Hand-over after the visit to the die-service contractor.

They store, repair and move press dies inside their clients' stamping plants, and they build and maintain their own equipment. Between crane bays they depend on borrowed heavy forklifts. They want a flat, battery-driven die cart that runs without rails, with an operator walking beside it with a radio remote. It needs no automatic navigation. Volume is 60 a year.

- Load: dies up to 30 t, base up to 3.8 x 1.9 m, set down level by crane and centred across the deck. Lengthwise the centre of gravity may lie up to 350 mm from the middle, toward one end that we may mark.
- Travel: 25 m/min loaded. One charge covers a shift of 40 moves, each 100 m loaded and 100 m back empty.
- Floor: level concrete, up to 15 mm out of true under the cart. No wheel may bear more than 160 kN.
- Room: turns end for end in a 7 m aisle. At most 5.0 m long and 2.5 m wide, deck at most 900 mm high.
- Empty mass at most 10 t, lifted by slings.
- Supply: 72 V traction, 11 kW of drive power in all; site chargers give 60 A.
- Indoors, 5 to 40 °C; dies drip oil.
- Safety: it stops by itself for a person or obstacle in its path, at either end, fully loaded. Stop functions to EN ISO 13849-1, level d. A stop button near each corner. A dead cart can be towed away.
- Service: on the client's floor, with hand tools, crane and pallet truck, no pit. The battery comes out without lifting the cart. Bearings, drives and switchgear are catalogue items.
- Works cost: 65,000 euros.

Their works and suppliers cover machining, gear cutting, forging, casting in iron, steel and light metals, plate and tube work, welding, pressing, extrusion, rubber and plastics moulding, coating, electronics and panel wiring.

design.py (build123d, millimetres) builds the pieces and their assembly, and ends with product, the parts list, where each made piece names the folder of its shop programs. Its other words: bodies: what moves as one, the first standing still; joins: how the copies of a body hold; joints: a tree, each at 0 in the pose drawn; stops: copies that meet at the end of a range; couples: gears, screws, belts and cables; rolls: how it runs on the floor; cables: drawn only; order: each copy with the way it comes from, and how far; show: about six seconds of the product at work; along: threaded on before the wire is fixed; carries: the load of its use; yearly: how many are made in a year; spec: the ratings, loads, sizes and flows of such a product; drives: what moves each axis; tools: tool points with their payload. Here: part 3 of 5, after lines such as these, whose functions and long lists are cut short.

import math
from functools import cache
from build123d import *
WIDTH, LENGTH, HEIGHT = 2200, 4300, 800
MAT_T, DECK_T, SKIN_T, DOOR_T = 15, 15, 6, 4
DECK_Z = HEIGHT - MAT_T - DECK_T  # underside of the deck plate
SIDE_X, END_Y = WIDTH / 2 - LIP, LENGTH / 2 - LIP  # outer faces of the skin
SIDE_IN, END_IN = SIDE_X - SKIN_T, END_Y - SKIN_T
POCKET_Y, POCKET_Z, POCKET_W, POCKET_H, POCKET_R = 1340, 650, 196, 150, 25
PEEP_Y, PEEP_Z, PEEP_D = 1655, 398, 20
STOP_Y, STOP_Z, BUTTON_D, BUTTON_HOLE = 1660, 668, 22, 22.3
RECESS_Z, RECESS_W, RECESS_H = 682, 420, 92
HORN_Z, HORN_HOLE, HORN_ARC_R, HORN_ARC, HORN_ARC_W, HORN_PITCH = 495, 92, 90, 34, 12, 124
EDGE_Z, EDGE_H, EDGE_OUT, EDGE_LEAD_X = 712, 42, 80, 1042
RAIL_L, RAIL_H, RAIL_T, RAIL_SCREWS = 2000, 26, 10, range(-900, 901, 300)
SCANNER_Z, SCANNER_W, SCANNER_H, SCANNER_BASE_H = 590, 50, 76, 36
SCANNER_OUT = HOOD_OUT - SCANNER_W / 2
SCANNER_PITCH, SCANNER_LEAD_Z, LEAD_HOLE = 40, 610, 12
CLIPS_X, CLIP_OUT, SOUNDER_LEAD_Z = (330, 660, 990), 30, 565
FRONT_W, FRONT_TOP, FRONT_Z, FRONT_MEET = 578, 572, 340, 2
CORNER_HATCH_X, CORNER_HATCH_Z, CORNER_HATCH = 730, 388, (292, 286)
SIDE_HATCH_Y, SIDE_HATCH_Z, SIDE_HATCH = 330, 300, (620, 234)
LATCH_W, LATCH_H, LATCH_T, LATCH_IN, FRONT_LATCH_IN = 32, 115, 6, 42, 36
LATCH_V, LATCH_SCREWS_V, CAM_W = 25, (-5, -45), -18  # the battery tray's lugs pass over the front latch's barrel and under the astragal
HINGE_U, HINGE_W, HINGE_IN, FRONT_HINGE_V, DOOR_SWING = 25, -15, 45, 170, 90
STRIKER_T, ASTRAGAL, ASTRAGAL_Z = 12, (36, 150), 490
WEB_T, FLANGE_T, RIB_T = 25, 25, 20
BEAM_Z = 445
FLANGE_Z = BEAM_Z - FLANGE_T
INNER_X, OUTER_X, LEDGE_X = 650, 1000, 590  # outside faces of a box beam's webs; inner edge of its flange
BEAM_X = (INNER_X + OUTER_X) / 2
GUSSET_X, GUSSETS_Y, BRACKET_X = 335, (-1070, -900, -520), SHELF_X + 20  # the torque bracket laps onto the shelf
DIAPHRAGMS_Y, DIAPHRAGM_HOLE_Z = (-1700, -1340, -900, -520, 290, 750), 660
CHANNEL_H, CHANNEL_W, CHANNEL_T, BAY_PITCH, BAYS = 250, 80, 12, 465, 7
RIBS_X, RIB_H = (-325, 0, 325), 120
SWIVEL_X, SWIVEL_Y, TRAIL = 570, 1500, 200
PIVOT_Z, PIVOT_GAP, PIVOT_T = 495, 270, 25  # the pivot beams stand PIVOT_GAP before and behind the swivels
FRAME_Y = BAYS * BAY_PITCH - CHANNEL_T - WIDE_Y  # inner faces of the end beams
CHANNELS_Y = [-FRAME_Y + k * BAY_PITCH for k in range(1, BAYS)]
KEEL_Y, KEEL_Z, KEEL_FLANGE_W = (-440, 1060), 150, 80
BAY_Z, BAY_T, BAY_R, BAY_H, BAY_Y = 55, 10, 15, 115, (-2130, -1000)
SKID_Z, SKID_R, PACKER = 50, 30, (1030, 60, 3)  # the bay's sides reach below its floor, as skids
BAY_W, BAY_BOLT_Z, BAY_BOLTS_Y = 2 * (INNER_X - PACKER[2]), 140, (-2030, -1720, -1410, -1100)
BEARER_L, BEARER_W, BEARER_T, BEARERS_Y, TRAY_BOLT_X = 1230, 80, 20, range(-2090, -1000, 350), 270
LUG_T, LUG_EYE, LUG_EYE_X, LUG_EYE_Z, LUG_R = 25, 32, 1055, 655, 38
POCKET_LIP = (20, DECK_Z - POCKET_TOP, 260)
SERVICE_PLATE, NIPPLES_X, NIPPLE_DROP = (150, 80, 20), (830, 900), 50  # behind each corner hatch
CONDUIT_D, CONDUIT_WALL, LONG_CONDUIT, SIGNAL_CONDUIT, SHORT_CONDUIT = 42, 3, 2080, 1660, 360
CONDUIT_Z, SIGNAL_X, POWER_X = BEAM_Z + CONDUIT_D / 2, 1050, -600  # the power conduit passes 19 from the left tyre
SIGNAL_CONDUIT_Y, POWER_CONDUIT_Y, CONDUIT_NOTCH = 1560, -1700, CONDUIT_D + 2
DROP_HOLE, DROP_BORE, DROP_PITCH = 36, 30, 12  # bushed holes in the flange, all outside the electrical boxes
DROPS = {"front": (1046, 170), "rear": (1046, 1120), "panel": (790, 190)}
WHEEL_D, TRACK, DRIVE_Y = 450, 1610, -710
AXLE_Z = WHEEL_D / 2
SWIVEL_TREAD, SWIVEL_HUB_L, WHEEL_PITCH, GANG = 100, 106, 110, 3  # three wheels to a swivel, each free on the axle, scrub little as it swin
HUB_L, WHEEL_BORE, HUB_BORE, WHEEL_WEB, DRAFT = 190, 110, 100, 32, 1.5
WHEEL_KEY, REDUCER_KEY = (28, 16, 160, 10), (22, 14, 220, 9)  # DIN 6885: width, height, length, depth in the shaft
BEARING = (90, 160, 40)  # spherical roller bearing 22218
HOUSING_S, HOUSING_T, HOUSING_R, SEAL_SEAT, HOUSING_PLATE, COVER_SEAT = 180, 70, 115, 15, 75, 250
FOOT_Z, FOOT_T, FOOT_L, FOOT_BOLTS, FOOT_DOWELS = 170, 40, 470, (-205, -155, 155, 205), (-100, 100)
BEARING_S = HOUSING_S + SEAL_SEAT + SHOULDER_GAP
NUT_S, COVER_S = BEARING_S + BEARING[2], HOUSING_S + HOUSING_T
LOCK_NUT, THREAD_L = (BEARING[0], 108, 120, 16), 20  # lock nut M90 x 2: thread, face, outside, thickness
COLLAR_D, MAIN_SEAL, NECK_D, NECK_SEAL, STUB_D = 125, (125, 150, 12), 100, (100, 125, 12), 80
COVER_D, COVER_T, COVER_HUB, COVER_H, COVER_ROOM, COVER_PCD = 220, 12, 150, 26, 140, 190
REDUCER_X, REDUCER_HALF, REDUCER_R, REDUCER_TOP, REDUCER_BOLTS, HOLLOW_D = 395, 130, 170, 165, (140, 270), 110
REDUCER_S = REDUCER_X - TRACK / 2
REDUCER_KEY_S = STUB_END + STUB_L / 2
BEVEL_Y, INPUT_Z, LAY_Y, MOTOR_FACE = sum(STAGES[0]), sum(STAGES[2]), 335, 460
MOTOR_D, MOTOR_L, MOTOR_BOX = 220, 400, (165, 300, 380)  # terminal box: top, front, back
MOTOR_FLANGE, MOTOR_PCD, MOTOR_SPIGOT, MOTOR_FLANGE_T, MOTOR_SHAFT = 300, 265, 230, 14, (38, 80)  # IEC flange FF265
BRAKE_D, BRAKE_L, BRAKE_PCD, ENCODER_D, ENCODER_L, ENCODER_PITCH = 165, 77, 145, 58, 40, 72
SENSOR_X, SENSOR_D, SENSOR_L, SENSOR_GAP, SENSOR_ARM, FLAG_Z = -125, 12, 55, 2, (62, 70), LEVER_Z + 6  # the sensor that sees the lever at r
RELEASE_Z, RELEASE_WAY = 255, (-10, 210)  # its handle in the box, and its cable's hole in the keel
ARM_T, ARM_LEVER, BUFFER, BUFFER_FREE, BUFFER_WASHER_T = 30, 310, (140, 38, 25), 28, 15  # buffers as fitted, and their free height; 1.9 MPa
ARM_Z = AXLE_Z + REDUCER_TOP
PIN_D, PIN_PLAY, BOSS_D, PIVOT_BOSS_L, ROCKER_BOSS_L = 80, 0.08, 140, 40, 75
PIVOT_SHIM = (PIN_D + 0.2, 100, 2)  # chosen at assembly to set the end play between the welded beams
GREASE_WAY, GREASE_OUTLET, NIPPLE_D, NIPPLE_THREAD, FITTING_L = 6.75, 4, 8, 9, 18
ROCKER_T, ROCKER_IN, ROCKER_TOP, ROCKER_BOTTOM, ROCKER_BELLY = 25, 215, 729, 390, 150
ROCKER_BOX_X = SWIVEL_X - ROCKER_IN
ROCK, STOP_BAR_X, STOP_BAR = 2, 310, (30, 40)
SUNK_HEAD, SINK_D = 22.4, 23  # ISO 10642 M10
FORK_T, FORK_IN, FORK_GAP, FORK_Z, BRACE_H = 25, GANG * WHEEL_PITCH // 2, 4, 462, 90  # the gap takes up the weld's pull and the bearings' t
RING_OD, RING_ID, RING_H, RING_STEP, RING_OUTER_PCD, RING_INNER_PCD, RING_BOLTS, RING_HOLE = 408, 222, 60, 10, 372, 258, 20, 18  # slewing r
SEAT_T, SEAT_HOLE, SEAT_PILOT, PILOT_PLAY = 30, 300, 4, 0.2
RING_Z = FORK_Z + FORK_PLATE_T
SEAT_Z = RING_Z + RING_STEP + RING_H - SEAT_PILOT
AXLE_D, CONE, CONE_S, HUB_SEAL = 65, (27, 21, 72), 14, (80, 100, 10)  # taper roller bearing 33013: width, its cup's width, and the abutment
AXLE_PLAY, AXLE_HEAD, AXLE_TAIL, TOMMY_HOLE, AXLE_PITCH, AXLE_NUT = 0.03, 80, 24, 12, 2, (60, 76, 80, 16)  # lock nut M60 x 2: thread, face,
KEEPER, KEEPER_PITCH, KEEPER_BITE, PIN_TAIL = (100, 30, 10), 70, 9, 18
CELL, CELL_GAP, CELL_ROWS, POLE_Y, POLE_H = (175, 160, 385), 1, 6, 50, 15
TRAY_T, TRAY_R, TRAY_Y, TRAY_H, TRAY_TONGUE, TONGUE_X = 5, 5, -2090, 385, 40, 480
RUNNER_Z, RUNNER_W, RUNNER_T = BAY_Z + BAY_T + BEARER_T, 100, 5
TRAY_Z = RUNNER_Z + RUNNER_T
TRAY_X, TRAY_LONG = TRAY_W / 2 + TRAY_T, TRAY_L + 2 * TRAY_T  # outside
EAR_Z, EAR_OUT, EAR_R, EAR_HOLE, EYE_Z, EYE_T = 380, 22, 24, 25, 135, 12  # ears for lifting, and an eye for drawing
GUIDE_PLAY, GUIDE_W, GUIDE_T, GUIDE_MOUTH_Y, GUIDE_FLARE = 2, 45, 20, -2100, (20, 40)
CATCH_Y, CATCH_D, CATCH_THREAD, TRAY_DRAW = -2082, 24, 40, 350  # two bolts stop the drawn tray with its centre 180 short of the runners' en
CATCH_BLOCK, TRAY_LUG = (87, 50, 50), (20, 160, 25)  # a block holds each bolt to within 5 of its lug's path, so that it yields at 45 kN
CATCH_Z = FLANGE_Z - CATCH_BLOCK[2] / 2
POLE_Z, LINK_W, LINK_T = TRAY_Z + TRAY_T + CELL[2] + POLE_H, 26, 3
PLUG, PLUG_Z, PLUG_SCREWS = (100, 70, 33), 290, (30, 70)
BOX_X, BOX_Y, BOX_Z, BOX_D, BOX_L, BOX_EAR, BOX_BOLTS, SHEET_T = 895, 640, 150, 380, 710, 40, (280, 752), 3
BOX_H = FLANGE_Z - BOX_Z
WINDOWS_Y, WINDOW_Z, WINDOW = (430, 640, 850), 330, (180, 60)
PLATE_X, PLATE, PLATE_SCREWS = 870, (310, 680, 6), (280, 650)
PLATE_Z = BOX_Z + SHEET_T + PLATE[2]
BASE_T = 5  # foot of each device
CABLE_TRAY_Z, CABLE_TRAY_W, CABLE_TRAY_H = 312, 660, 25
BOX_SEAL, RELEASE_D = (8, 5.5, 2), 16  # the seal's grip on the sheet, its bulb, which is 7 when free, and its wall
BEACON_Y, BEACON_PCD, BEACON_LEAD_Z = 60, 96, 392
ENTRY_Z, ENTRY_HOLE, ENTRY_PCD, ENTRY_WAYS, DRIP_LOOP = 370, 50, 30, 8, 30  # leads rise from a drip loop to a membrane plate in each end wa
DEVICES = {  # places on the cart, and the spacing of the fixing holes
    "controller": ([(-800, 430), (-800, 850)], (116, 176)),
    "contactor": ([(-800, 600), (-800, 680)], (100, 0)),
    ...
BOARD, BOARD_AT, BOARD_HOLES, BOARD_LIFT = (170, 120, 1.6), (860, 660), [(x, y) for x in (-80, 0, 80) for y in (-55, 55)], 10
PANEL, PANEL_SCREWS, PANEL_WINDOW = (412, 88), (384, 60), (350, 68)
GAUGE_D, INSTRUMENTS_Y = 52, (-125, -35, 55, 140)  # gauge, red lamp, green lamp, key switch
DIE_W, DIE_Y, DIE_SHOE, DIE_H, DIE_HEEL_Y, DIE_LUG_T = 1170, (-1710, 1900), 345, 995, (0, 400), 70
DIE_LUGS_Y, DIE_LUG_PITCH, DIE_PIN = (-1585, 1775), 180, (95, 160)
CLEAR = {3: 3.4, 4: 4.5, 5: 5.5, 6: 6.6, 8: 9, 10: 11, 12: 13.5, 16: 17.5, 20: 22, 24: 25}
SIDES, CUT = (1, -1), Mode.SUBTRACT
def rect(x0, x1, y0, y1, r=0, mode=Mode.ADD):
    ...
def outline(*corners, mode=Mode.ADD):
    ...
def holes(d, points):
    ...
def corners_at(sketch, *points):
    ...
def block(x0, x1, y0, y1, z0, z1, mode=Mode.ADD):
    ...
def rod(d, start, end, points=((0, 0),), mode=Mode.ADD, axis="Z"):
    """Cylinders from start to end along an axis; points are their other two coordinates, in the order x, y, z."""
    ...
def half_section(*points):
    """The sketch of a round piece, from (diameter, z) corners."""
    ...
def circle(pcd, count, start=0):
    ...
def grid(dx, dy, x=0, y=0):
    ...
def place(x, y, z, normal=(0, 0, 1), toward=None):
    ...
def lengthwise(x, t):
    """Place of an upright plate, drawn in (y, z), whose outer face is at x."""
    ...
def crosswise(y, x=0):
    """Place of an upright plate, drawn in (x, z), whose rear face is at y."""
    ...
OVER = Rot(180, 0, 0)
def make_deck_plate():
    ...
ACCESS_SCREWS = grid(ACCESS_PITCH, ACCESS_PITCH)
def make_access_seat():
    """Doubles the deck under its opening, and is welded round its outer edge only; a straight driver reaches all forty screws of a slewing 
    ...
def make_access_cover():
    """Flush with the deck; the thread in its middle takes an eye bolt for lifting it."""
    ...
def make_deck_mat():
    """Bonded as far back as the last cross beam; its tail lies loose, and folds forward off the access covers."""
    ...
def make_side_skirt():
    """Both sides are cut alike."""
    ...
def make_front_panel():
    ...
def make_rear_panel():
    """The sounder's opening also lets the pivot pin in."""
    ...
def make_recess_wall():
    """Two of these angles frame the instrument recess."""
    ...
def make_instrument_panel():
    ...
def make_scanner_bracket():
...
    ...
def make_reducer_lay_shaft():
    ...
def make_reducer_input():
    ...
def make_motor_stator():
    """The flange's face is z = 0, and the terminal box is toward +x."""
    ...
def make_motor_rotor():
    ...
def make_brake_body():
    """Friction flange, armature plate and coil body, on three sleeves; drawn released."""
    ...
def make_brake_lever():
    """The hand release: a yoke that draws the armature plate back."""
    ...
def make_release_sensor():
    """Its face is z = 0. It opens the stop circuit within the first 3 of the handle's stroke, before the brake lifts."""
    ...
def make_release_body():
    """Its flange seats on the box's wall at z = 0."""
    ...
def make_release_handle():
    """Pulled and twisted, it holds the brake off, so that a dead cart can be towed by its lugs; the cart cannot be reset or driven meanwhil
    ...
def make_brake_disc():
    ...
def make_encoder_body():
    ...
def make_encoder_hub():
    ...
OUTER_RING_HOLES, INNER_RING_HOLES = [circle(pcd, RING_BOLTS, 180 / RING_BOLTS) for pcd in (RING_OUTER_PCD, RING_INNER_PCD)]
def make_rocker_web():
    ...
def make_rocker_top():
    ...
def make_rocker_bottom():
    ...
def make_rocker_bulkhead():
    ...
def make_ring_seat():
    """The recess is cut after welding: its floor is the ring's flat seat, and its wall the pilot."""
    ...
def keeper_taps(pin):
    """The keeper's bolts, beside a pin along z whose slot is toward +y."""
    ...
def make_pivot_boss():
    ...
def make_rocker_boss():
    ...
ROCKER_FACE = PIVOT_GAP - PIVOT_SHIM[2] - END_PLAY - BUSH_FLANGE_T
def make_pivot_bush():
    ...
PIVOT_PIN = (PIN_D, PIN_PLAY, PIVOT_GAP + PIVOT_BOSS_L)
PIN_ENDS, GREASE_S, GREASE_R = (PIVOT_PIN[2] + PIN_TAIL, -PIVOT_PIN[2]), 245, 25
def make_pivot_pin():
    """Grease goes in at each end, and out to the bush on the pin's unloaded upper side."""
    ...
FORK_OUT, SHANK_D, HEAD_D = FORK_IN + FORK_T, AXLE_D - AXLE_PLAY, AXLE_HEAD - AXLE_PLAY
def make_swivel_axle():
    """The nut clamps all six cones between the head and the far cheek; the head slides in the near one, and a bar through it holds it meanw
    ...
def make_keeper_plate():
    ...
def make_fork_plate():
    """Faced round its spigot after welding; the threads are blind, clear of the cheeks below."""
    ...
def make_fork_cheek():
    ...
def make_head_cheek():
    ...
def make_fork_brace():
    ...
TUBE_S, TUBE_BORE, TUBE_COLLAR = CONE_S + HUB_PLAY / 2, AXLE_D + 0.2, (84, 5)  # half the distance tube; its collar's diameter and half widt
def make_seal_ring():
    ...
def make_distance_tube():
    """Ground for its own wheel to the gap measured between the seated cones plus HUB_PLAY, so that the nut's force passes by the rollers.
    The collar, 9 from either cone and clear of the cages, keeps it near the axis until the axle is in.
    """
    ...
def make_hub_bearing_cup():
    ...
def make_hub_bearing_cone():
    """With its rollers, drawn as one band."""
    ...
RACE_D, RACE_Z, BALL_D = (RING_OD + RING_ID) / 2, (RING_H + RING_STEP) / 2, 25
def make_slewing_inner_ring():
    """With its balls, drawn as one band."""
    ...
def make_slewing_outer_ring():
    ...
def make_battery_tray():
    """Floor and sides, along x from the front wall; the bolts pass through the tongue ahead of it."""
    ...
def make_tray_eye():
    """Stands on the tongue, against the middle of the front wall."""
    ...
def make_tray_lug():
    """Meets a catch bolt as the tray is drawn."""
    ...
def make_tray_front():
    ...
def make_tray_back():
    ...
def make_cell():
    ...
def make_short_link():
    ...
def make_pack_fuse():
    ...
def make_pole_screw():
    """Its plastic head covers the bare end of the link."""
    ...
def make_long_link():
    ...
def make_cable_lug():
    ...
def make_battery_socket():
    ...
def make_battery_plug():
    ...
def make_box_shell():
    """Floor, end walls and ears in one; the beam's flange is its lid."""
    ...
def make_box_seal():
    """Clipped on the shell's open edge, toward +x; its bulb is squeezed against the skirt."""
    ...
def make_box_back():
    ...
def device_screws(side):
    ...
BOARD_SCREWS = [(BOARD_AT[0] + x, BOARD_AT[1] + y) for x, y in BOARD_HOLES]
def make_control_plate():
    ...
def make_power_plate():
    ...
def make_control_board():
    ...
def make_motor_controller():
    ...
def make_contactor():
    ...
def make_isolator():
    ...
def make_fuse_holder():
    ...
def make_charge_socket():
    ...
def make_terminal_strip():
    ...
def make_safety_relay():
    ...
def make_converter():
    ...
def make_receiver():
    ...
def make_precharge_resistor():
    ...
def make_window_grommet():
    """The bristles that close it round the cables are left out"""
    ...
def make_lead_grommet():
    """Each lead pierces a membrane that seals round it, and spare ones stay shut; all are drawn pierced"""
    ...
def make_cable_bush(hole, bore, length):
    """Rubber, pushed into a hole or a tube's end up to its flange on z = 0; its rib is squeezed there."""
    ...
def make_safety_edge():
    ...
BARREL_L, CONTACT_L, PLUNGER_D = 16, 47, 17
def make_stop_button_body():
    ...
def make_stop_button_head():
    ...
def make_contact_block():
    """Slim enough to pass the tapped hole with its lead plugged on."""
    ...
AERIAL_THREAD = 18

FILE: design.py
@cache
def make_aerial():
    """A black button in the skirt's small rear hole."""
    with BuildPart() as aerial:
        rod(PEEP_D + 3, 0, 6)
        fillet(aerial.edges().group_by(Axis.Z)[-1], 4)
        rod(PEEP_D - 0.4, 1 - SKIN_T, 0)
        rod(AERIAL_THREAD, -BARREL_L, 0)
    return aerial.part


@cache
def make_panel_nut(thread):
    with BuildPart() as nut:
        rod(thread + 8, -6, 0)
        rod(thread, -6, 0, mode=CUT)
        rod(3, -6, 0, circle(thread + 9, 12), CUT)
    return nut.part


@cache
def make_lamp():
    with BuildPart() as lamp:
        rod(29, 0, 16)
        fillet(lamp.edges().group_by(Axis.Z)[-1], 7)
        rod(22, -BARREL_L, 0)
        rod(19, -CONTACT_L, 0)
    return lamp.part


@cache
def make_key_switch():
    with BuildPart() as switch:
        rod(30, 0, 9)
        chamfer(switch.edges().group_by(Axis.Z)[-1], 1.5)
        rod(19, -CONTACT_L, 11)
        rod(22, -BARREL_L, 0)
        with BuildSketch(Plane.YZ):
            rect(-4, 4, 9, 20)
            rect(-12, 12, 18, 38, 7)
        extrude(amount=1, both=True)
    return switch.part


@cache
def make_battery_gauge():
    with BuildPart() as gauge:
        rod(GAUGE_D + 7, 0, 7)
        fillet(gauge.edges().group_by(Axis.Z)[-1], 2.5)
        rod(GAUGE_D - 8, 4, 7, mode=CUT)
        rod(GAUGE_D, -25, 0)
        rod(GAUGE_D - 6, -CONTACT_L, 0)
    return gauge.part


SOUNDER_D, SOUNDER_L, BEACON_D = 104, 75, 76


@cache
def make_sounder():
    with BuildPart() as horn:
        with BuildSketch():
            SlotOverall(HORN_PITCH + 16, 24)
            holes(CLEAR[5], grid(HORN_PITCH, 0))
        extrude(amount=BASE_T)
        rod(SOUNDER_D, 0, SOUNDER_L)
        revolve(half_section((24, 12), (30, 55), (50, 55), (HORN_HOLE, 0), (0, 0), (0, 12)), Axis.Z, mode=CUT)
    return horn.part


@cache
def make_beacon():
    with BuildPart() as beacon:
        rod(BEACON_D, 0, 120)
        fillet(beacon.edges().group_by(Axis.Z)[-1], 28)
        rod(BEACON_PCD + 16, 0, BASE_T)
        rod(CLEAR[6], 0, BASE_T, grid(BEACON_PCD, 0), CUT)
    return beacon.part


@cache
def make_remote():
    with BuildPart() as remote:
        block(-40, 40, -100, 100, 0, 52)
        fillet(remote.edges(), 9)
        rod(18, 50, 57, [(x, y) for x in (-17, 17) for y in (-25, 10, 45)])
        rod(28, 50, 68, [(0, -70)])
    return remote.part


# ======== Standard fasteners

@cache
def make_hex_bolt(d, length):
    flats, head = {8: (13, 5.3), 10: (16, 6.4), 12: (18, 7.5), 16: (24, 10), 20: (30, 12.5), 24: (36, 15)}[d]
    with BuildPart() as bolt:
        with BuildSketch():
            RegularPolygon(flats / 2, 6, major_radius=False)
        extrude(amount=head)
        rod(d, -length, 0)
    return bolt.part


@cache
def make_cap_screw(d, length):
    head, flats = {3: (5.5, 2.5), 4: (7, 3), 5: (8.5, 4), 6: (10, 5), 8: (13, 6), 16: (24, 14)}[d]
    with BuildPart() as screw:
        rod(head, 0, d)
        rod(d, -length, 0)
        with BuildSketch(Plane.XY.offset(d)):
            RegularPolygon(flats / 2, 6, major_radius=False)
        extrude(amount=-0.55 * d, mode=CUT)
    return screw.part


@cache
def make_button_screw(d, length):
    head, flats = {3: (5.7, 2), 4: (7.6, 2.5), 5: (9.5, 3), 6: (10.5, 4)}[d]
    with BuildPart() as screw:
        revolve(half_section((0, -length), (d, -length), (d, 0), (head, 0), (head, 0.08 * d), (0.8 * head, 0.35 * d), (0.45 * head, 0.55 * d), (0, 0.55 * d)), Axis.Z)
        with BuildSketch(Plane.XY.offset(0.55 * d)):
            RegularPolygon(flats / 2, 6, major_radius=False)
        extrude(amount=-0.35 * d, mode=CUT)
    return screw.part


@cache
def make_sunk_screw(d, length):
    """The top of its head is z = 0."""
    with BuildPart() as screw:
        revolve(half_section((0, -length), (d, -length), (d, (d - SUNK_HEAD) / 2), (SUNK_HEAD, 0), (0, 0)), Axis.Z)
        with BuildSketch():
            RegularPolygon(3, 6, major_radius=False)
        extrude(amount=-3.6, mode=CUT)
    return screw.part


@cache
def make_set_screw():
    with BuildPart() as screw:
        rod(4, -6, 0)
        with BuildSketch():
            RegularPolygon(1, 6, major_radius=False)
        extrude(amount=-2.5, mode=CUT)
    return screw.part


WASHERS = {5: (5.3, 10, 1), 12: (13, 24, 2.5), 20: (21, 37, 3)}


@cache
def make_washer(d):
    return washer_plate(*WASHERS[d])


@cache
def make_buffer():
    """Its bore grips the tube."""
    return washer_plate(BUFFER[1] - 1, BUFFER[0], BUFFER_FREE)


@cache
def make_shim(bore, d, t):
    return washer_plate(bore, d, t)


@cache
def make_board_spacer():
    return washer_plate(3.2, 6, BOARD_LIFT)


@cache
def make_dowel():
    with BuildPart() as dowel:
        rod(12, 0, 40)
        chamfer(dowel.edges().filter_by(GeomType.CIRCLE), 1.2)
    return dowel.part


@cache
def make_grease_nipple():
    with BuildPart() as nipple:
        revolve(half_section((0, -6.5), (NIPPLE_D, -6.5), (NIPPLE_D, 3), (4.9, 4.4), (4.9, 5.8), (6.5, 6.8), (6.5, 7.9), (3.2, 10.5), (0, 10.5)), Axis.Z)
        with BuildSketch():
            RegularPolygon(4.5, 6, major_radius=False)
        extrude(amount=3)
    return nipple.part


@cache
def make_hose_fitting():
    with BuildPart() as fitting:
        rod(NIPPLE_D, -6.5, FITTING_L)
        with BuildSketch():
            RegularPolygon(5, 6, major_radius=False)
        extrude(amount=7)
        rod(3, -6.5, FITTING_L - 1, mode=CUT)
    return fitting.part


WELD_NUT_T = 13


@cache
def make_weld_nut():
    with BuildPart() as nut:
        with BuildSketch():
            RegularPolygon(12, 6, major_radius=False)
            Circle(8, mode=CUT)
        extrude(amount=WELD_NUT_T)
    return nut.part


# ======== The load

def die_shoe(bays):
    """A ribbed iron casting, standing on z = 0."""
    with BuildPart() as shoe:
        block(-DIE_W / 2, DIE_W / 2, *DIE_Y, 0, DIE_SHOE)
        for side in SIDES:
            for y0, y1 in bays:
                block(side * (DIE_W / 2 - 130), side * DIE_W, y0, y1, 50, DIE_SHOE - 40, CUT)
    return shoe.part


@cache
def make_die_lower_shoe():
    with BuildPart() as shoe:
        add(die_shoe([(-1400, -1020), (-930, -330), (-270, -60), (460, 700), (760, 1200), (1270, 1600)]))
        for side in SIDES:
            block(side * (DIE_W / 2 - 200), side * DIE_W, DIE_HEEL_Y[0] + 20, DIE_HEEL_Y[1] - 20, 70, DIE_SHOE, CUT)
    return shoe.part


@cache
def make_die_upper_shoe():
    """Drawn from its top down, as it lies when turned over about y."""
    near, far = DIE_HEEL_Y
    with BuildPart() as shoe:
        add(die_shoe([(-1400, -900), (-790, -420), (-370, -50), (460, 670), (730, 1050), (1120, 1600)]))
        for side in SIDES:
            block(side * (DIE_W / 2 - 120), side * (DIE_W / 2 + 55), near, far, 0, DIE_H - DIE_SHOE - 15)
            for y in (near + 30, (near + far) / 2 + 15):
                for z0, z1 in ((35, 280), (320, 600)):
                    block(side * (DIE_W / 2 - 40), side * DIE_W, y, y + 155, z0, z1, CUT)
        for y, out, spots in ((DIE_Y[0], 1, (420, 180, -420)), (DIE_Y[1], -1, (-420, -140, 140, 420))):
            with BuildSketch(Plane.XZ.offset(-y)):
                with Locations(*[(x, DIE_SHOE / 2) for x in spots]):
                    SlotOverall(170, 85, rotation=90)
            extrude(amount=-out * 120, mode=CUT)
    return shoe.part


DIE_GAP = DIE_H - 2 * DIE_SHOE


@cache
def make_die_steels():
    with BuildPart() as steels:
        block(-340, 340, DIE_Y[0] + 260, DIE_Y[1] - 260, 0, DIE_GAP)
        block(-420, 420, DIE_Y[0] + 60, DIE_Y[1] - 60, 130, 155)
        block(-400, 400, DIE_Y[0] + 130, DIE_Y[1] - 130, 185, 225)
        rod(36, 0, DIE_GAP, [(x, y) for x in range(-360, 361, 144) for y in (DIE_Y[0] + 160, DIE_Y[1] - 160)])
        rod(50, 0, DIE_GAP, [(x, y) for x in (-385, 385) for y in range(-1300, 1600, 220)])
    return steels.part


@cache
def make_die_lug():
    with BuildPart() as lug:
        with BuildSketch() as sketch:
            tips = [(190, 20), (190, 205), (50, DIE_SHOE)]
            outline((0, 20), *tips, (0, DIE_SHOE))
            fillet(corners_at(sketch, *tips), 25)
            holes(80, [DIE_PIN])
        extrude(amount=DIE_LUG_T / 2, both=True)
    return lug.part


@cache
def make_die_round(d, length):
    with BuildPart() as round_part:
        rod(d, 0, length)
    return round_part.part


# ======== Places

UP = (0, 0, 1)
DRIVES = [place(side * TRACK / 2, DRIVE_Y, AXLE_Z, (side, 0, 0), UP) for side in SIDES]  # z outward, x up
HOUSINGS = [drive * turn for drive in DRIVES for turn in (Pos(), OVER)]  # outer, then inner, of each drive
REDUCERS = [Pos(side * REDUCER_X, DRIVE_Y, AXLE_Z) for side in SIDES]
MOTORS = [reducer * place(0, MOTOR_FACE, INPUT_Z, (0, 1, 0), UP) for reducer in REDUCERS]
BRAKES = [motor * Pos(0, 0, MOTOR_L) for motor in MOTORS]
HANGERS = [Pos(side * HANGER[0], HANGER[1], ARM_Z) for side in SIDES]
SWIVELS = [Pos(side * SWIVEL_X, SWIVEL_Y, 0) for side in SIDES]
RINGS = [swivel * Pos(0, 0, RING_Z) * Rot(0, 0, turn) for swivel, turn in zip(SWIVELS, (0, 180))]  # their grease ports look outward
HUBS = [swivel * place(0, TRAIL, AXLE_Z, (1, 0, 0), (0, 1, 0)) for swivel in SWIVELS]
SWIVEL_WHEELS = [hub * Pos(0, 0, ((GANG - 1) / 2 - n) * WHEEL_PITCH) for hub in HUBS for n in range(GANG)]
HUB_ENDS = [wheel * turn for wheel in SWIVEL_WHEELS for turn in (Pos(), OVER)]
PIVOT = place(0, SWIVEL_Y, PIVOT_Z, (0, 1, 0), (-1, 0, 0))
PIVOT_ENDS = [PIVOT, PIVOT * OVER]
KEEPER_AT = PIVOT * Pos(0, keeper_taps(PIN_D)[0][1], PIVOT_PIN[2])

DOORS = [  # name, leaf, place of the hinged edge, the hinges' and the latch's place on it
    ("left door", "Left door-1", place(-FRONT_W, -END_Y, FRONT_Z, (0, -1, 0), (1, 0, 0)), FRONT_HINGE_V, FRONT_W - FRONT_LATCH_IN),
    *[(f"{name} hatch", f"Corner hatch-{k + 1}", place(side * CORNER_HATCH_X, end * END_Y, CORNER_HATCH_Z, (0, end, 0), (side, 0, 0)), CORNER_HATCH[1] / 2 - HINGE_IN, CORNER_HATCH[0] - LATCH_IN)
      for k, (name, side, end) in enumerate([("front right", 1, -1), ("front left", -1, -1), ("rear right", 1, 1), ("rear left", -1, 1)])],
    *[(f"{name} hatch", f"Side hatch-{k + 1}", place(side * SIDE_X, SIDE_HATCH_Y, SIDE_HATCH_Z, (side, 0, 0), (0, 1, 0)), SIDE_HATCH[1] / 2 - HINGE_IN, SIDE_HATCH[0] - LATCH_IN)
      for k, (name, side) in enumerate([("control", 1), ("power", -1)])],
    ("right door", "Right door-1", place(FRONT_W, -END_Y, FRONT_Z, (0, -1, 0), (-1, 0, 0)), FRONT_HINGE_V, None)]
LEAVES = [door[2] * Pos(0, 0, -DOOR_T) for door in DOORS]
HINGES = [at * Pos(HINGE_U, side * v, HINGE_W) for _, _, at, v, _ in DOORS for side in SIDES]
LATCHES = [at * Pos(u, LATCH_V, 0) for _, _, at, _, u in DOORS[:-1]]
ON_EDGE = Pos(0, STRIKER_T / 2, 0) * Rot(90, 0, 0)

ENDS = [place(0, end * END_Y, 0, (0, end, 0), (-end, 0, 0)) for end in (-1, 1)]  # front, rear: y up, z outward
SCANNERS = [end * place(0, SCANNER_Z, SCANNER_OUT, (0, 1, 0), (1, 0, 0)) for end in ENDS]
STOP_SPOTS = [(side, end) for side in SIDES for end in (-1, 1)]
STOPS = [place(side * SIDE_X, end * STOP_Y, STOP_Z, (side, 0, 0), (0, side, 0)) for side, end in STOP_SPOTS]
AERIALS = [place(side * SIDE_X, PEEP_Y, PEEP_Z, (side, 0, 0), (0, side, 0)) for side in SIDES]
SERVICE_PLATES = [place(side * SERVICE_X, end * FRAME_Y, z, (0, end, 0), (-end, 0, 0)) for end, z in ((-1, FLANGE_Z), (1, BEAM_Z)) for side in SIDES]
GREASE_INLETS = [place(side * x, end * FRAME_Y, z - NIPPLE_DROP, (0, -end, 0)) for end, z in ((-1, FLANGE_Z), (1, BEAM_Z)) for x in NIPPLES_X[::-1] for side in SIDES]
GREASE_POINTS = [*[at * place(0, HOUSING_R, HOUSING_S + NIPPLE_Z, (0, 1, 0)) for at in HOUSINGS[::2] + HOUSINGS[1::2]], *[at * place(RING_OD / 2, 0, RACE_Z, (1, 0, 0)) for at in RINGS],
                 *[PIVOT * Pos(0, GREASE_R, end) * turn for end, turn in zip(PIN_ENDS, (Pos(), OVER))]]  # outer and inner housings, slewing rings, pivot pin
NIPPLES = [at * OVER * Pos(0, 0, SERVICE_PLATE[2]) for at in GREASE_INLETS]
RECESSES = [place(side * OUTER_X, 0, RECESS_Z, (side, 0, 0), (0, side, 0)) for side in SIDES]
INSTRUMENTS = [[recess * Pos(y, 0, SHEET_T) for recess in RECESSES] for y in INSTRUMENTS_Y]
INSIDES = [(-1, SCANNER_LEAD_Z), (1, SCANNER_LEAD_Z), (1, SOUNDER_LEAD_Z)]  # end, and height of a lead along its panel
CLIPS = [place(x, end * END_IN, z, (0, -end, 0), (1, 0, 0)) for end, z in INSIDES for x in CLIPS_X]
LEAD_HOLES = [place(x, end * END_IN, z, (0, -end, 0)) for end in (-1, 1) for x, z in ((0, SCANNER_LEAD_Z), (EDGE_LEAD_X, EDGE_Z))]
POWER_CONDUIT = place(POWER_X, POWER_CONDUIT_Y, CONDUIT_Z, (0, 1, 0))
SIGNAL_CONDUITS, SHORT_CONDUITS = [[place(side * SIGNAL_X, end * SIGNAL_CONDUIT_Y, CONDUIT_Z, (0, -end, 0)) for side in SIDES] for end in (-1, 1)]
CONDUIT_ENDS = [at * end for places, length in ((SIGNAL_CONDUITS, SIGNAL_CONDUIT), ([POWER_CONDUIT], LONG_CONDUIT), (SHORT_CONDUITS, SHORT_CONDUIT)) for at in places for end in (OVER, Pos(0, 0, length))]
DROP_BUSHES = [Pos(side * x, y, FLANGE_Z) * OVER for side in SIDES for x, y in DROPS.values()]
SOUNDER = place(0, END_IN, HORN_Z, (0, -1, 0), (1, 0, 0))
BEACONS = [Pos(side * BOX_X, BEACON_Y, FLANGE_Z) * OVER for side in SIDES]
BOXES = [Pos(side * BOX_X, BOX_Y, BOX_Z) for side in SIDES]
BOX_BACKS = [lengthwise(side * (BOX_X - BOX_D / 2 + SHEET_T), SHEET_T) for side in SIDES]
RELEASES = [box * place(0, -BOX_L / 2, RELEASE_Z - BOX_Z, (0, 1, 0), (1, 0, 0)) for box in BOXES]
BOARD_Z = PLATE_Z + BOARD_LIFT

CELLS_X = [(k - (CELL_ROWS - 1) / 2) * (CELL[0] + CELL_GAP) for k in range(CELL_ROWS)]
CELLS_Y = [TRAY_Y + TRAY_T + (k + 0.5) * (CELL[1] + CELL_GAP) for k in range(CELL_ROWS)]
POLES = [(x, y + dy) for x in CELLS_X for y in CELLS_Y for dy in (-POLE_Y, POLE_Y)]
SHORT_LINKS = [Pos(x, (a + b) / 2, POLE_Z) * Rot(0, 0, 90) for x in CELLS_X for a, b in zip(CELLS_Y, CELLS_Y[1:])]
PACK_FUSE = SHORT_LINKS.pop(CELL_ROWS // 2 * (CELL_ROWS - 1))  # between the 23rd and 24th cells of the string, next to the doors
LONG_LINKS = [Pos((a + b) / 2, CELLS_Y[0] - POLE_Y if k % 2 else CELLS_Y[-1] + POLE_Y, POLE_Z) for k, (a, b) in enumerate(zip(CELLS_X, CELLS_X[1:]))]
BATTERY_ENDS = [Pos(x, CELLS_Y[0] - POLE_Y, POLE_Z) * Rot(0, 0, angle) for x, angle in ((CELLS_X[0], -45), (CELLS_X[-1], -135))]  # plus and minus, both next to the doors
BATTERY_PLUG = crosswise(TRAY_Y) * Pos(0, PLUG_Z, 0)

DIE_HALVES = [Pos(0, 0, HEIGHT), Pos(0, 0, HEIGHT + DIE_H) * Rot(0, 180, 0)]
DIE_EARS = [half * place(side * DIE_W / 2, y, 0, (0, -side, 0), (side, 0, 0)) for half in DIE_HALVES for side in SIDES for y in DIE_LUGS_Y]


def on_die(x, *ys):
    return [Pos(side * x, y, HEIGHT + DIE_SHOE) for side in SIDES for y in ys]


def on_plate(kind, turns=(0, 0)):
    return [Pos(x, y, PLATE_Z) * Rot(0, 0, turn) for (x, y), turn in zip(DEVICES[kind][0], turns)]


def both_hands(z, t):
    """Places of a level plate that is drawn for the right side, and turned over for the left."""
    return [Pos(0, 0, z), Pos(0, 0, z + t) * Rot(0, 180, 0)]


def athwart(side, y, t):
    """Place of an upright plate that is drawn in (x, z) for the right side; its middle is at y."""
    return place(0, y + side * t / 2, 0, (0, -side, 0), (side, 0, 0))


def spread(places, points, z=0, turn=Pos()):
    return [at * Pos(x, y, z) * turn for at in places for x, y in points]


FOOT_SCREWS = [at * place(FOOT_Z - FOOT_T, y, FOOT_S, (-1, 0, 0), (0, 1, 0)) for at in HOUSINGS for y in FOOT_BOLTS]
BAY_SCREWS = [place(side * (INNER_X + WEB_T), y, BAY_BOLT_Z, (side, 0, 0), (0, 1, 0)) for side in SIDES for y in BAY_BOLTS_Y]
CATCHES = [place(side * (INNER_X + WEB_T), CATCH_Y, CATCH_Z, (side, 0, 0), (0, 1, 0)) for side in SIDES]
TRAY_SCREWS = spread([Pos(0, TRAY_BOLT_Y, TRAY_Z)], grid(2 * TRAY_BOLT_X, 0), TRAY_T)

if __name__ == "__main__":
    assembly = Compound(children=[
        Pos(0, 0, DECK_Z) * make_deck_plate(),  # Deck plate-1
        Pos(0, 0, HEIGHT - MAT_T) * make_deck_mat(),  # Deck mat-1
        *[at * Pos(0, 0, DECK_Z - RIB_T) * make_access_seat() for at in SWIVELS],  # Access seat

        *[at * Pos(0, 0, DECK_Z) * make_access_cover() for at in SWIVELS],  # Access cover
        *[at * make_sunk_screw(10, 30) for at in spread(SWIVELS, ACCESS_SCREWS, DECK_Z + DECK_T - (SINK_D - SUNK_HEAD) / 2)],  # Access screw
        *[lengthwise(side * OUTER_X, WEB_T) * make_outer_web() for side in SIDES],  # Outer web
        *[lengthwise(side * (INNER_X + WEB_T), WEB_T) * make_inner_web() for side in SIDES],  # Inner web
        *[crosswise(y + RIB_T / 2, side * BEAM_X) * make_diaphragm() for side in SIDES for y in DIAPHRAGMS_Y],  # Diaphragm
        *[at * make_beam_flange() for at in both_hands(FLANGE_Z, FLANGE_T)],  # Beam flange
        *[crosswise(y) * make_end_beam() for y in (-FRAME_Y, FRAME_Y + WEB_T)],  # End beam
        *[crosswise(y) * make_pivot_beam() for y in (SWIVEL_Y + PIVOT_GAP + PIVOT_T, SWIVEL_Y - PIVOT_GAP)],  # Pivot beam
        *[at * Pos(0, 0, PIVOT_GAP) * make_pivot_boss() for at in PIVOT_ENDS],  # Pivot boss
        *[crosswise(y) * Pos(0, DECK_Z - CHANNEL_H / 2, 0) * make_cross_beam() for y in CHANNELS_Y],  # Cross beam
        *[Pos(x + RIB_T / 2, y, 0) * lengthwise(-RIB_T, RIB_T) * make_deck_rib() for y in [-FRAME_Y, *CHANNELS_Y] for x in RIBS_X],  # Deck rib
        *[Pos(x + RIB_T / 2, 0, 0) * lengthwise(-RIB_T, RIB_T) * make_tail_rib() for x in RIBS_X],  # Tail rib
        *[Pos(side * (STOP_BAR_X - STOP_BAR[1] / 2), SWIVEL_Y, DECK_Z - STOP_BAR[0] / 2) * make_stop_bar() for side in SIDES],  # Stop bar
        *[athwart(side, end * POCKET_Y, LUG_T) * make_lifting_lug() for side, end in STOP_SPOTS],  # Lifting lug
        *[Pos(side * (SIDE_IN - POCKET_LIP[0] / 2), end * POCKET_Y, DECK_Z - POCKET_LIP[1] / 2) * make_pocket_lip() for side, end in STOP_SPOTS],  # Pocket lip
        *[athwart(side, y, RIB_T) * make_drive_gusset() for side in SIDES for y in GUSSETS_Y],  # Drive gusset
        *[recess * Rot(0, 0, turn) * make_recess_wall() for recess in RECESSES for turn in (0, 180)],  # Recess wall
        *[lengthwise(side * (INNER_X + WEB_T), WEB_T) * make_keel() for side in SIDES],  # Keel
        *[Pos(side * (INNER_X + WEB_T / 2), 0, KEEL_Z - WEB_T) * make_keel_flange() for side in SIDES],  # Keel flange
        *[lengthwise(side * (INNER_X + WEB_T), WEB_T) * make_bay_side() for side in SIDES],  # Bay side
        Pos(0, 0, BAY_Z) * Rot(0, 0, 90) * make_bay_floor(),  # Bay floor-1
        *[at * Pos(0, 0, -WEB_T - PACKER[2] - BAY_T) * OVER * make_weld_nut() for at in BAY_SCREWS],  # Bay nut
        *[lengthwise(side * INNER_X, PACKER[2]) * make_bay_packer() for side in SIDES],  # Bay packer
        *[at * make_hex_bolt(16, 55) for at in BAY_SCREWS],  # Bay bolt
        *[Pos(0, y, BAY_Z + BAY_T) * make_bearer() for y in BEARERS_Y],  # Bearer
        *[Pos(side * TRAY_BOLT_X, 0, RUNNER_Z) * make_tray_runner() for side in SIDES],  # Tray runner
        *[at * make_tray_guide() for at in both_hands(RUNNER_Z, GUIDE_T)],  # Tray guide
        *[at * Pos(0, 0, -WEB_T - CATCH_BLOCK[0]) * make_catch_block() for at in CATCHES],  # Catch block
        *[at * make_hex_bolt(CATCH_D, 130) for at in CATCHES],  # Catch bolt
        *[Pos(side * TRACK / 2, DRIVE_Y, AXLE_Z + FOOT_Z) * make_bearing_pad() for side in SIDES],  # Bearing pad
        *[at * make_torque_bracket() for at in both_hands(BEAM_Z, FLANGE_T)],  # Torque bracket
        *[at * make_service_plate() for at in SERVICE_PLATES],  # Service plate
        *[at * make_grease_nipple() for at in NIPPLES[:6]],  # Grease nipple
        *[at * make_grease_nipple() for at in NIPPLES[6:]],  # Pivot nipple
        *[at * make_hose_fitting() for at in GREASE_POINTS + GREASE_INLETS],  # Hose fitting
        POWER_CONDUIT * make_long_conduit(),  # Long conduit-1
        *[at * make_signal_conduit() for at in SIGNAL_CONDUITS],  # Signal conduit
        *[at * make_short_conduit() for at in SHORT_CONDUITS],  # Short conduit
        *[at * make_cable_bush(CONDUIT_D - 2 * CONDUIT_WALL, 32, 10) for at in CONDUIT_ENDS],  # Conduit bush
        *[at * make_cable_bush(DROP_HOLE, DROP_BORE, FLANGE_T + 1) for at in DROP_BUSHES],  # Flange bush
        Pos(0, BOX_Y, CABLE_TRAY_Z) * make_cable_tray(),  # Cable tray-1
        *[lengthwise(side * SIDE_X, SKIN_T) * make_side_skirt() for side in SIDES],  # Side skirt
        crosswise(-END_IN) * make_front_panel(),  # Front panel-1
        crosswise(END_Y) * make_rear_panel(),  # Rear panel-1

        LEAVES[0] * make_left_door(),  # Left door-1
        LEAVES[7] * make_right_door(),  # Right door-1
        LEAVES[7] * Pos(FRONT_W - 6, FRONT_Z - ASTRAGAL_Z, -DOOR_T) * make_astragal(),  # Astragal-1
        *[at * make_corner_hatch() for at in LEAVES[1:5]],  # Corner hatch
        *[at * make_side_hatch() for at in LEAVES[5:7]],  # Side hatch
        *[at * Pos(LATCH_IN, 0, 0) * ON_EDGE * make_striker() for at in LATCHES[1:]],  # Striker
        LATCHES[0] * Pos(FRONT_LATCH_IN, 0, 0) * ON_EDGE * make_door_keeper(),  # Door keeper-1
        *[at * make_hinge_fixed_leaf() for at in HINGES],  # Hinge fixed leaf
        *[at * make_hinge_moving_leaf() for at in HINGES],  # Hinge moving leaf
        *[at * make_latch_body() for at in LATCHES],  # Latch body
        *[at * make_latch_handle() for at in LATCHES],  # Latch handle
        *[at * Pos(0, 0, CAM_W) * make_latch_cam() for at in LATCHES],  # Latch cam
        *[at * Pos(0, 0, CAM_W - 3) * OVER * make_washer(5) for at in LATCHES],  # Cam washer
        *[at * Pos(0, 0, CAM_W - 4) * OVER * make_button_screw(5, 10) for at in LATCHES],  # Cam screw
        *[at * make_button_screw(4, 8) for at in spread(LATCHES, [(0, v - LATCH_V) for v in LATCH_SCREWS_V], -DOOR_T, OVER)],  # Latch screw

        *[at * make_drive_shaft() for at in DRIVES],  # Drive shaft
        *[at * make_drive_wheel_core() for at in DRIVES],  # Drive wheel core
        *[at * make_drive_tyre() for at in DRIVES],  # Drive tyre
        *[at * Pos(WHEEL_BORE / 2 - WHEEL_KEY[3], 0, 0) * make_wheel_key() for at in DRIVES],  # Wheel key
        *[at * Rot(0, 0, turn) * Pos(STUB_D / 2 - REDUCER_KEY[3], 0, REDUCER_KEY_S) * make_reducer_key() for at in DRIVES for turn in (0, 180)],  # Reducer key
        *[at * Pos(0, 0, HUB_L / 2) * make_wheel_sleeve() for at in DRIVES],  # Wheel sleeve
        *[at * Pos(0, 0, HOUSING_S) * make_bearing_housing() for at in HOUSINGS],  # Bearing housing
        *[at * Pos(0, 0, HOUSING_S + SEAL_SEAT) * OVER * make_shaft_seal(*MAIN_SEAL) for at in HOUSINGS],  # Main seal
        *[at * Pos(0, 0, BEARING_S + BEARING[2] / 2) * make_main_bearing_outer_ring() for at in HOUSINGS],  # Main bearing outer ring
        *[at * Pos(0, 0, BEARING_S + BEARING[2] / 2) * make_main_bearing_inner_ring() for at in HOUSINGS],  # Main bearing inner ring
        *[at * Pos(0, 0, NUT_S) * make_lock_nut(*LOCK_NUT) for at in HOUSINGS],  # Lock nut
        *[at * Pos(0, 0, NECK_S) * make_neck_sleeve() for at in HOUSINGS[1::2]],  # Neck sleeve
        *[at * Pos(0, 0, COVER_S) * make_blind_cover() for at in HOUSINGS[::2]],  # Blind cover
        *[at * Pos(0, 0, COVER_S) * make_open_cover() for at in HOUSINGS[1::2]],  # Open cover
        *[at * Pos(0, 0, COVER_S + SEAL_LAND) * OVER * make_shaft_seal(*NECK_SEAL) for at in HOUSINGS[1::2]],  # Neck seal
        *[at * make_hex_bolt(10, 25) for at in spread(HOUSINGS, circle(COVER_PCD, 6, 30), COVER_S + COVER_T)],  # Cover bolt
        *[at * place(FOOT_Z - 20, y, FOOT_S, (1, 0, 0)) * make_dowel() for at in HOUSINGS for y in FOOT_DOWELS],  # Housing dowel
        *[at * make_washer(20) for at in FOOT_SCREWS],  # Foot washer
        *[at * Pos(0, 0, WASHERS[20][2]) * make_hex_bolt(20, 65) for at in FOOT_SCREWS],  # Foot bolt
        *[at * make_reducer_housing() for at in REDUCERS],  # Reducer housing
        *[at * make_reducer_output() for at in REDUCERS],  # Reducer output
        *[at * Pos(0, BEVEL_Y, 0) * make_reducer_bevel_shaft() for at in REDUCERS],  # Reducer bevel shaft
        *[at * make_reducer_lay_shaft() for at in REDUCERS],  # Reducer lay shaft
        *[at * Pos(0, 0, INPUT_Z) * make_reducer_input() for at in REDUCERS],  # Reducer input
        *[at * Pos(0, 0, REDUCER_S - REDUCER_HALF) * OVER * make_end_plate() for at in DRIVES],  # End plate
        *[at * Pos(0, 0, REDUCER_S - REDUCER_HALF - END_PLATE_T) * OVER * make_shim(*LOCK_WASHER) for at in DRIVES],  # End lock washer
        *[at * Pos(0, 0, REDUCER_S - REDUCER_HALF - END_PLATE_T - LOCK_WASHER[2]) * OVER * make_hex_bolt(20, 65) for at in DRIVES],  # End bolt
        *[at * make_motor_stator() for at in MOTORS],  # Motor stator
        *[at * make_motor_rotor() for at in MOTORS],  # Motor rotor
        *[at * make_hex_bolt(12, 30) for at in spread(MOTORS, circle(MOTOR_PCD, 4, 45), MOTOR_FLANGE_T)],  # Motor bolt
        *[at * make_brake_body() for at in BRAKES],  # Brake body
        *[at * make_brake_disc() for at in BRAKES],  # Brake disc
        *[at * make_brake_lever() for at in BRAKES],  # Brake lever
        *[at * Pos(SENSOR_X, 0, FLAG_Z + SENSOR_GAP) * make_release_sensor() for at in BRAKES],  # Release sensor
        *[at * Pos(SENSOR_X, 0, SENSOR_ARM[1]) * OVER * make_panel_nut(SENSOR_D) for at in BRAKES],  # Sensor nut
        *[at * make_cap_screw(8, 90) for at in spread(MOTORS, circle(BRAKE_PCD, 3, 60), MOTOR_L + BRAKE_L)],  # Brake screw
        *[at * Pos(0, 0, MOTOR_L + BRAKE_L) * make_encoder_body() for at in MOTORS],  # Encoder body
        *[at * Pos(0, 0, MOTOR_L + BRAKE_L) * make_encoder_hub() for at in MOTORS],  # Encoder hub
        *[at * place(12, 0, MOTOR_L + BRAKE_L + ENCODER_L + 5, (1, 0, 0)) * make_set_screw() for at in MOTORS],  # Encoder set screw
        *[at * make_cap_screw(4, 8) for at in spread(MOTORS, grid(0, ENCODER_PITCH), MOTOR_L + BRAKE_L + 2)],  # Encoder screw
        *[at * Pos(0, 0, REDUCER_TOP) * make_torque_arm() for at in REDUCERS],  # Torque arm
        *[at * make_hex_bolt(16, 50) for at in spread(REDUCERS, grid(*REDUCER_BOLTS), REDUCER_TOP + ARM_T)],  # Arm bolt
        *[at * Pos(0, 0, z - (BUFFER_FREE - BUFFER[2]) / 2) * make_buffer() for z in (ARM_T, -BUFFER[2]) for at in HANGERS],  # Buffer
        *[at * Pos(0, 0, -BUFFER[2]) * make_buffer_tube() for at in HANGERS],  # Buffer tube
        *[at * Pos(0, 0, -BUFFER[2]) * OVER * make_buffer_washer() for at in HANGERS],  # Buffer washer
        *[at * Pos(0, 0, -BUFFER[2] - BUFFER_WASHER_T) * OVER * make_hex_bolt(20, 120) for at in HANGERS],  # Hanger bolt

        *[crosswise(y) * make_rocker_web() for y in (SWIVEL_Y + ROCKER_IN + ROCKER_T, SWIVEL_Y - ROCKER_IN)],  # Rocker web
        Pos(0, SWIVEL_Y, ROCKER_TOP - WEB_T) * make_rocker_top(),  # Rocker top-1
        Pos(0, SWIVEL_Y, ROCKER_BOTTOM) * make_rocker_bottom(),  # Rocker bottom-1
        *[Pos(0, SWIVEL_Y, 0) * lengthwise(side * ROCKER_BOX_X, WEB_T) * make_rocker_bulkhead() for side in SIDES],  # Rocker bulkhead
        *[at * Pos(0, 0, SEAT_Z) * make_ring_seat() for at in SWIVELS],  # Ring seat
        *[at * Pos(0, 0, ROCKER_FACE - ROCKER_BOSS_L) * make_rocker_boss() for at in PIVOT_ENDS],  # Rocker boss
        *[at * Pos(0, 0, ROCKER_FACE) * make_pivot_bush() for at in PIVOT_ENDS],  # Pivot bush
        *[at * Pos(0, 0, PIVOT_GAP - PIVOT_SHIM[2]) * make_shim(*PIVOT_SHIM) for at in PIVOT_ENDS],  # Pivot shim
        PIVOT * make_pivot_pin(),  # Pivot pin-1
        KEEPER_AT * make_keeper_plate(),  # Keeper plate-1
        *[at * make_hex_bolt(10, 25) for at in spread([KEEPER_AT], grid(KEEPER_PITCH, 0), KEEPER[2])],  # Keeper bolt
        *[at * make_slewing_outer_ring() for at in RINGS],  # Slewing outer ring
        *[at * make_slewing_inner_ring() for at in RINGS],  # Slewing inner ring
        *[at * make_cap_screw(16, 55) for at in spread(SWIVELS, OUTER_RING_HOLES, SEAT_Z + SEAT_T)],  # Outer ring screw
        *[at * make_cap_screw(16, 80) for at in spread(SWIVELS, INNER_RING_HOLES, RING_Z + RING_H)],  # Inner ring screw
        *[at * Pos(0, 0, FORK_Z) * make_fork_plate() for at in SWIVELS],  # Fork plate
        *[at * lengthwise(-FORK_OUT, FORK_T) * make_fork_cheek() for at in SWIVELS],  # Fork cheek
        *[at * lengthwise(FORK_OUT + FORK_GAP, FORK_T) * make_head_cheek() for at in SWIVELS],  # Head cheek
        *[at * crosswise(-100) * make_fork_brace() for at in SWIVELS],  # Fork brace
        *[at * make_swivel_axle() for at in HUBS],  # Swivel axle
        *[at * Pos(0, 0, -FORK_OUT) * OVER * make_lock_nut(*AXLE_NUT) for at in HUBS],  # Axle nut
        *[at * make_swivel_wheel_core() for at in SWIVEL_WHEELS],  # Swivel wheel core
        *[at * make_swivel_tyre() for at in SWIVEL_WHEELS],  # Swivel tyre
        *[at * make_distance_tube() for at in SWIVEL_WHEELS],  # Distance tube
        *[at * Pos(0, 0, CONE_S) * make_hub_bearing_cup() for at in HUB_ENDS],  # Hub bearing cup
        *[at * Pos(0, 0, TUBE_S) * make_hub_bearing_cone() for at in HUB_ENDS],  # Hub bearing cone
        *[at * Pos(0, 0, SWIVEL_HUB_L / 2 - 1) * OVER * make_shaft_seal(*HUB_SEAL) for at in HUB_ENDS],  # Hub seal
        *[at * Pos(0, 0, TUBE_S + CONE[0]) * make_seal_ring() for at in HUB_ENDS],  # Seal ring

        Pos(0, TRAY_Y, TRAY_Z) * Rot(0, 0, 90) * make_battery_tray(),  # Battery tray-1
        crosswise(TRAY_Y + TRAY_T) * make_tray_front(),  # Tray front-1
        crosswise(TRAY_Y + TRAY_LONG) * make_tray_back(),  # Tray back-1
        place(EYE_T / 2, TRAY_Y, 0, (-1, 0, 0), (0, -1, 0)) * make_tray_eye(),  # Tray eye-1
        *[at * Pos(TRAY_X, CATCH_Y + CATCH_D / 2 + TRAY_DRAW, 0) * make_tray_lug() for at in both_hands(CATCH_Z - TRAY_LUG[2] / 2, TRAY_LUG[2])],  # Tray lug
        *[Pos(x, y, TRAY_Z + TRAY_T) * make_cell() for x in CELLS_X for y in CELLS_Y],  # Cell
        *[at * make_short_link() for at in SHORT_LINKS],  # Short link
        *[at * make_long_link() for at in LONG_LINKS],  # Long link
        PACK_FUSE * make_pack_fuse(),  # Pack fuse-1
        *[at * make_cable_lug() for at in BATTERY_ENDS],  # Cable lug
        *[Pos(x, y, POLE_Z + LINK_T) * make_pole_screw() for x, y in POLES],  # Pole bolt
        BATTERY_PLUG * make_battery_socket(),  # Battery socket-1
        BATTERY_PLUG * make_battery_plug(),  # Battery plug-1
        *[BATTERY_PLUG * Pos(x, 0, 7) * make_cap_screw(5, 12) for x in PLUG_SCREWS],  # Socket screw
        *[at * make_washer(12) for at in TRAY_SCREWS],  # Tray washer
        *[at * Pos(0, 0, WASHERS[12][2]) * make_hex_bolt(12, 30) for at in TRAY_SCREWS],  # Tray bolt

        *[at * make_box_shell() for at in BOXES],  # Box shell
        *[at * make_box_back() for at in BOX_BACKS],  # Box back
        *[at * make_window_grommet() for at in spread(BOX_BACKS, [(y, WINDOW_Z) for y in WINDOWS_Y])],  # Window grommet
        *[at * place(0, end * BOX_L / 2, ENTRY_Z - BOX_Z, (0, end, 0), (1, 0, 0)) * make_lead_grommet() for at in BOXES for end in (-1, 1)],  # Lead grommet
        *[at * Rot(0, 0, turn) * make_box_seal() for at, turn in zip(BOXES, (0, 180))],  # Box seal
        *[at * make_release_body() for at in RELEASES],  # Release body
        *[at * make_release_handle() for at in RELEASES],  # Release handle
        *[at * Pos(0, 0, -SHEET_T) * make_panel_nut(RELEASE_D) for at in RELEASES],  # Release nut
        *[at * make_hex_bolt(8, 20) for at in spread(BOXES, grid(*BOX_BOLTS), BOX_H - SHEET_T, OVER)],  # Box bolt
        BOXES[0] * Pos(0, 0, SHEET_T) * make_control_plate(),  # Control plate-1
        BOXES[1] * Pos(0, 0, SHEET_T) * make_power_plate(),  # Power plate-1
        *[at * make_button_screw(6, 10) for at in spread(BOXES, grid(*PLATE_SCREWS), 0, OVER)],  # Plate screw
        *[at * make_motor_controller() for at in on_plate("controller", (0, 180))],  # Motor controller
        *[at * make_contactor() for at in on_plate("contactor")],  # Contactor
        *[at * make_isolator() for at in on_plate("isolator")],  # Isolator
        *[at * make_precharge_resistor() for at in on_plate("resistor")],  # Precharge resistor
        on_plate("fuse")[0] * make_fuse_holder(),  # Fuse holder-1
        on_plate("fuse")[1] * make_fuse_holder(),  # Charge fuse-1
        *[at * make_charge_socket() for at in on_plate("socket")],  # Charge socket
        *[at * make_terminal_strip() for at in on_plate("strip")],  # Terminal strip
        *[at * make_safety_relay() for at in on_plate("relay")],  # Safety relay
        *[at * make_converter() for at in on_plate("converter")],  # Converter
        *[at * make_receiver() for at in on_plate("receiver")],  # Receiver
        *[Pos(x, y, PLATE_Z + BASE_T) * make_cap_screw(5, 10) for side in SIDES for x, y in device_screws(side)],  # Device screw

        Pos(*BOARD_AT, BOARD_Z) * make_control_board(),  # Control board-1
        *[Pos(x, y, PLATE_Z) * make_board_spacer() for x, y in BOARD_SCREWS],  # Board spacer
        *[Pos(x, y, BOARD_Z + BOARD[2]) * make_cap_screw(3, 16) for x, y in BOARD_SCREWS],  # Board screw

        *[at * make_instrument_panel() for at in RECESSES],  # Instrument panel
        *[at * make_button_screw(6, 12) for at in spread(RECESSES, grid(*PANEL_SCREWS), SHEET_T)],  # Panel screw
        *[at * make_battery_gauge() for at in INSTRUMENTS[0]],  # Battery gauge
        *[at * make_lamp() for at in INSTRUMENTS[1]],  # Fault lamp
        *[at * make_lamp() for at in INSTRUMENTS[2]],  # Ready lamp
        *[at * make_key_switch() for at in INSTRUMENTS[3]],  # Key switch
        *[at * Pos(0, 0, -SHEET_T) * make_panel_nut(GAUGE_D) for at in INSTRUMENTS[0]],  # Gauge nut
        *[row[k] * Pos(0, 0, -SHEET_T) * make_panel_nut(22) for k in (0, 1) for row in INSTRUMENTS[1:]],  # Lamp nut
        *[at * make_stop_button_body() for at in STOPS],  # Stop button body
        *[at * make_stop_button_head() for at in STOPS],  # Stop button head
        *[at * make_contact_block() for at in STOPS],  # Stop button contacts
        *[at * make_aerial() for at in AERIALS],  # Aerial
        *[at * Pos(0, 0, -SKIN_T) * make_panel_nut(AERIAL_THREAD) for at in AERIALS],  # Aerial nut
        *[at * Pos(0, EDGE_Z, 0) * make_edge_rail() for at in ENDS],  # Edge rail
        *[at * make_button_screw(5, 10) for at in spread(ENDS, [(x, EDGE_Z) for x in RAIL_SCREWS], 4)],  # Rail screw
        *[at * Pos(0, EDGE_Z, 0) * make_safety_edge() for at in ENDS],  # Safety edge
        *[at * Pos(0, SCANNER_Z, 0) * make_scanner_bracket() for at in ENDS],  # Scanner bracket
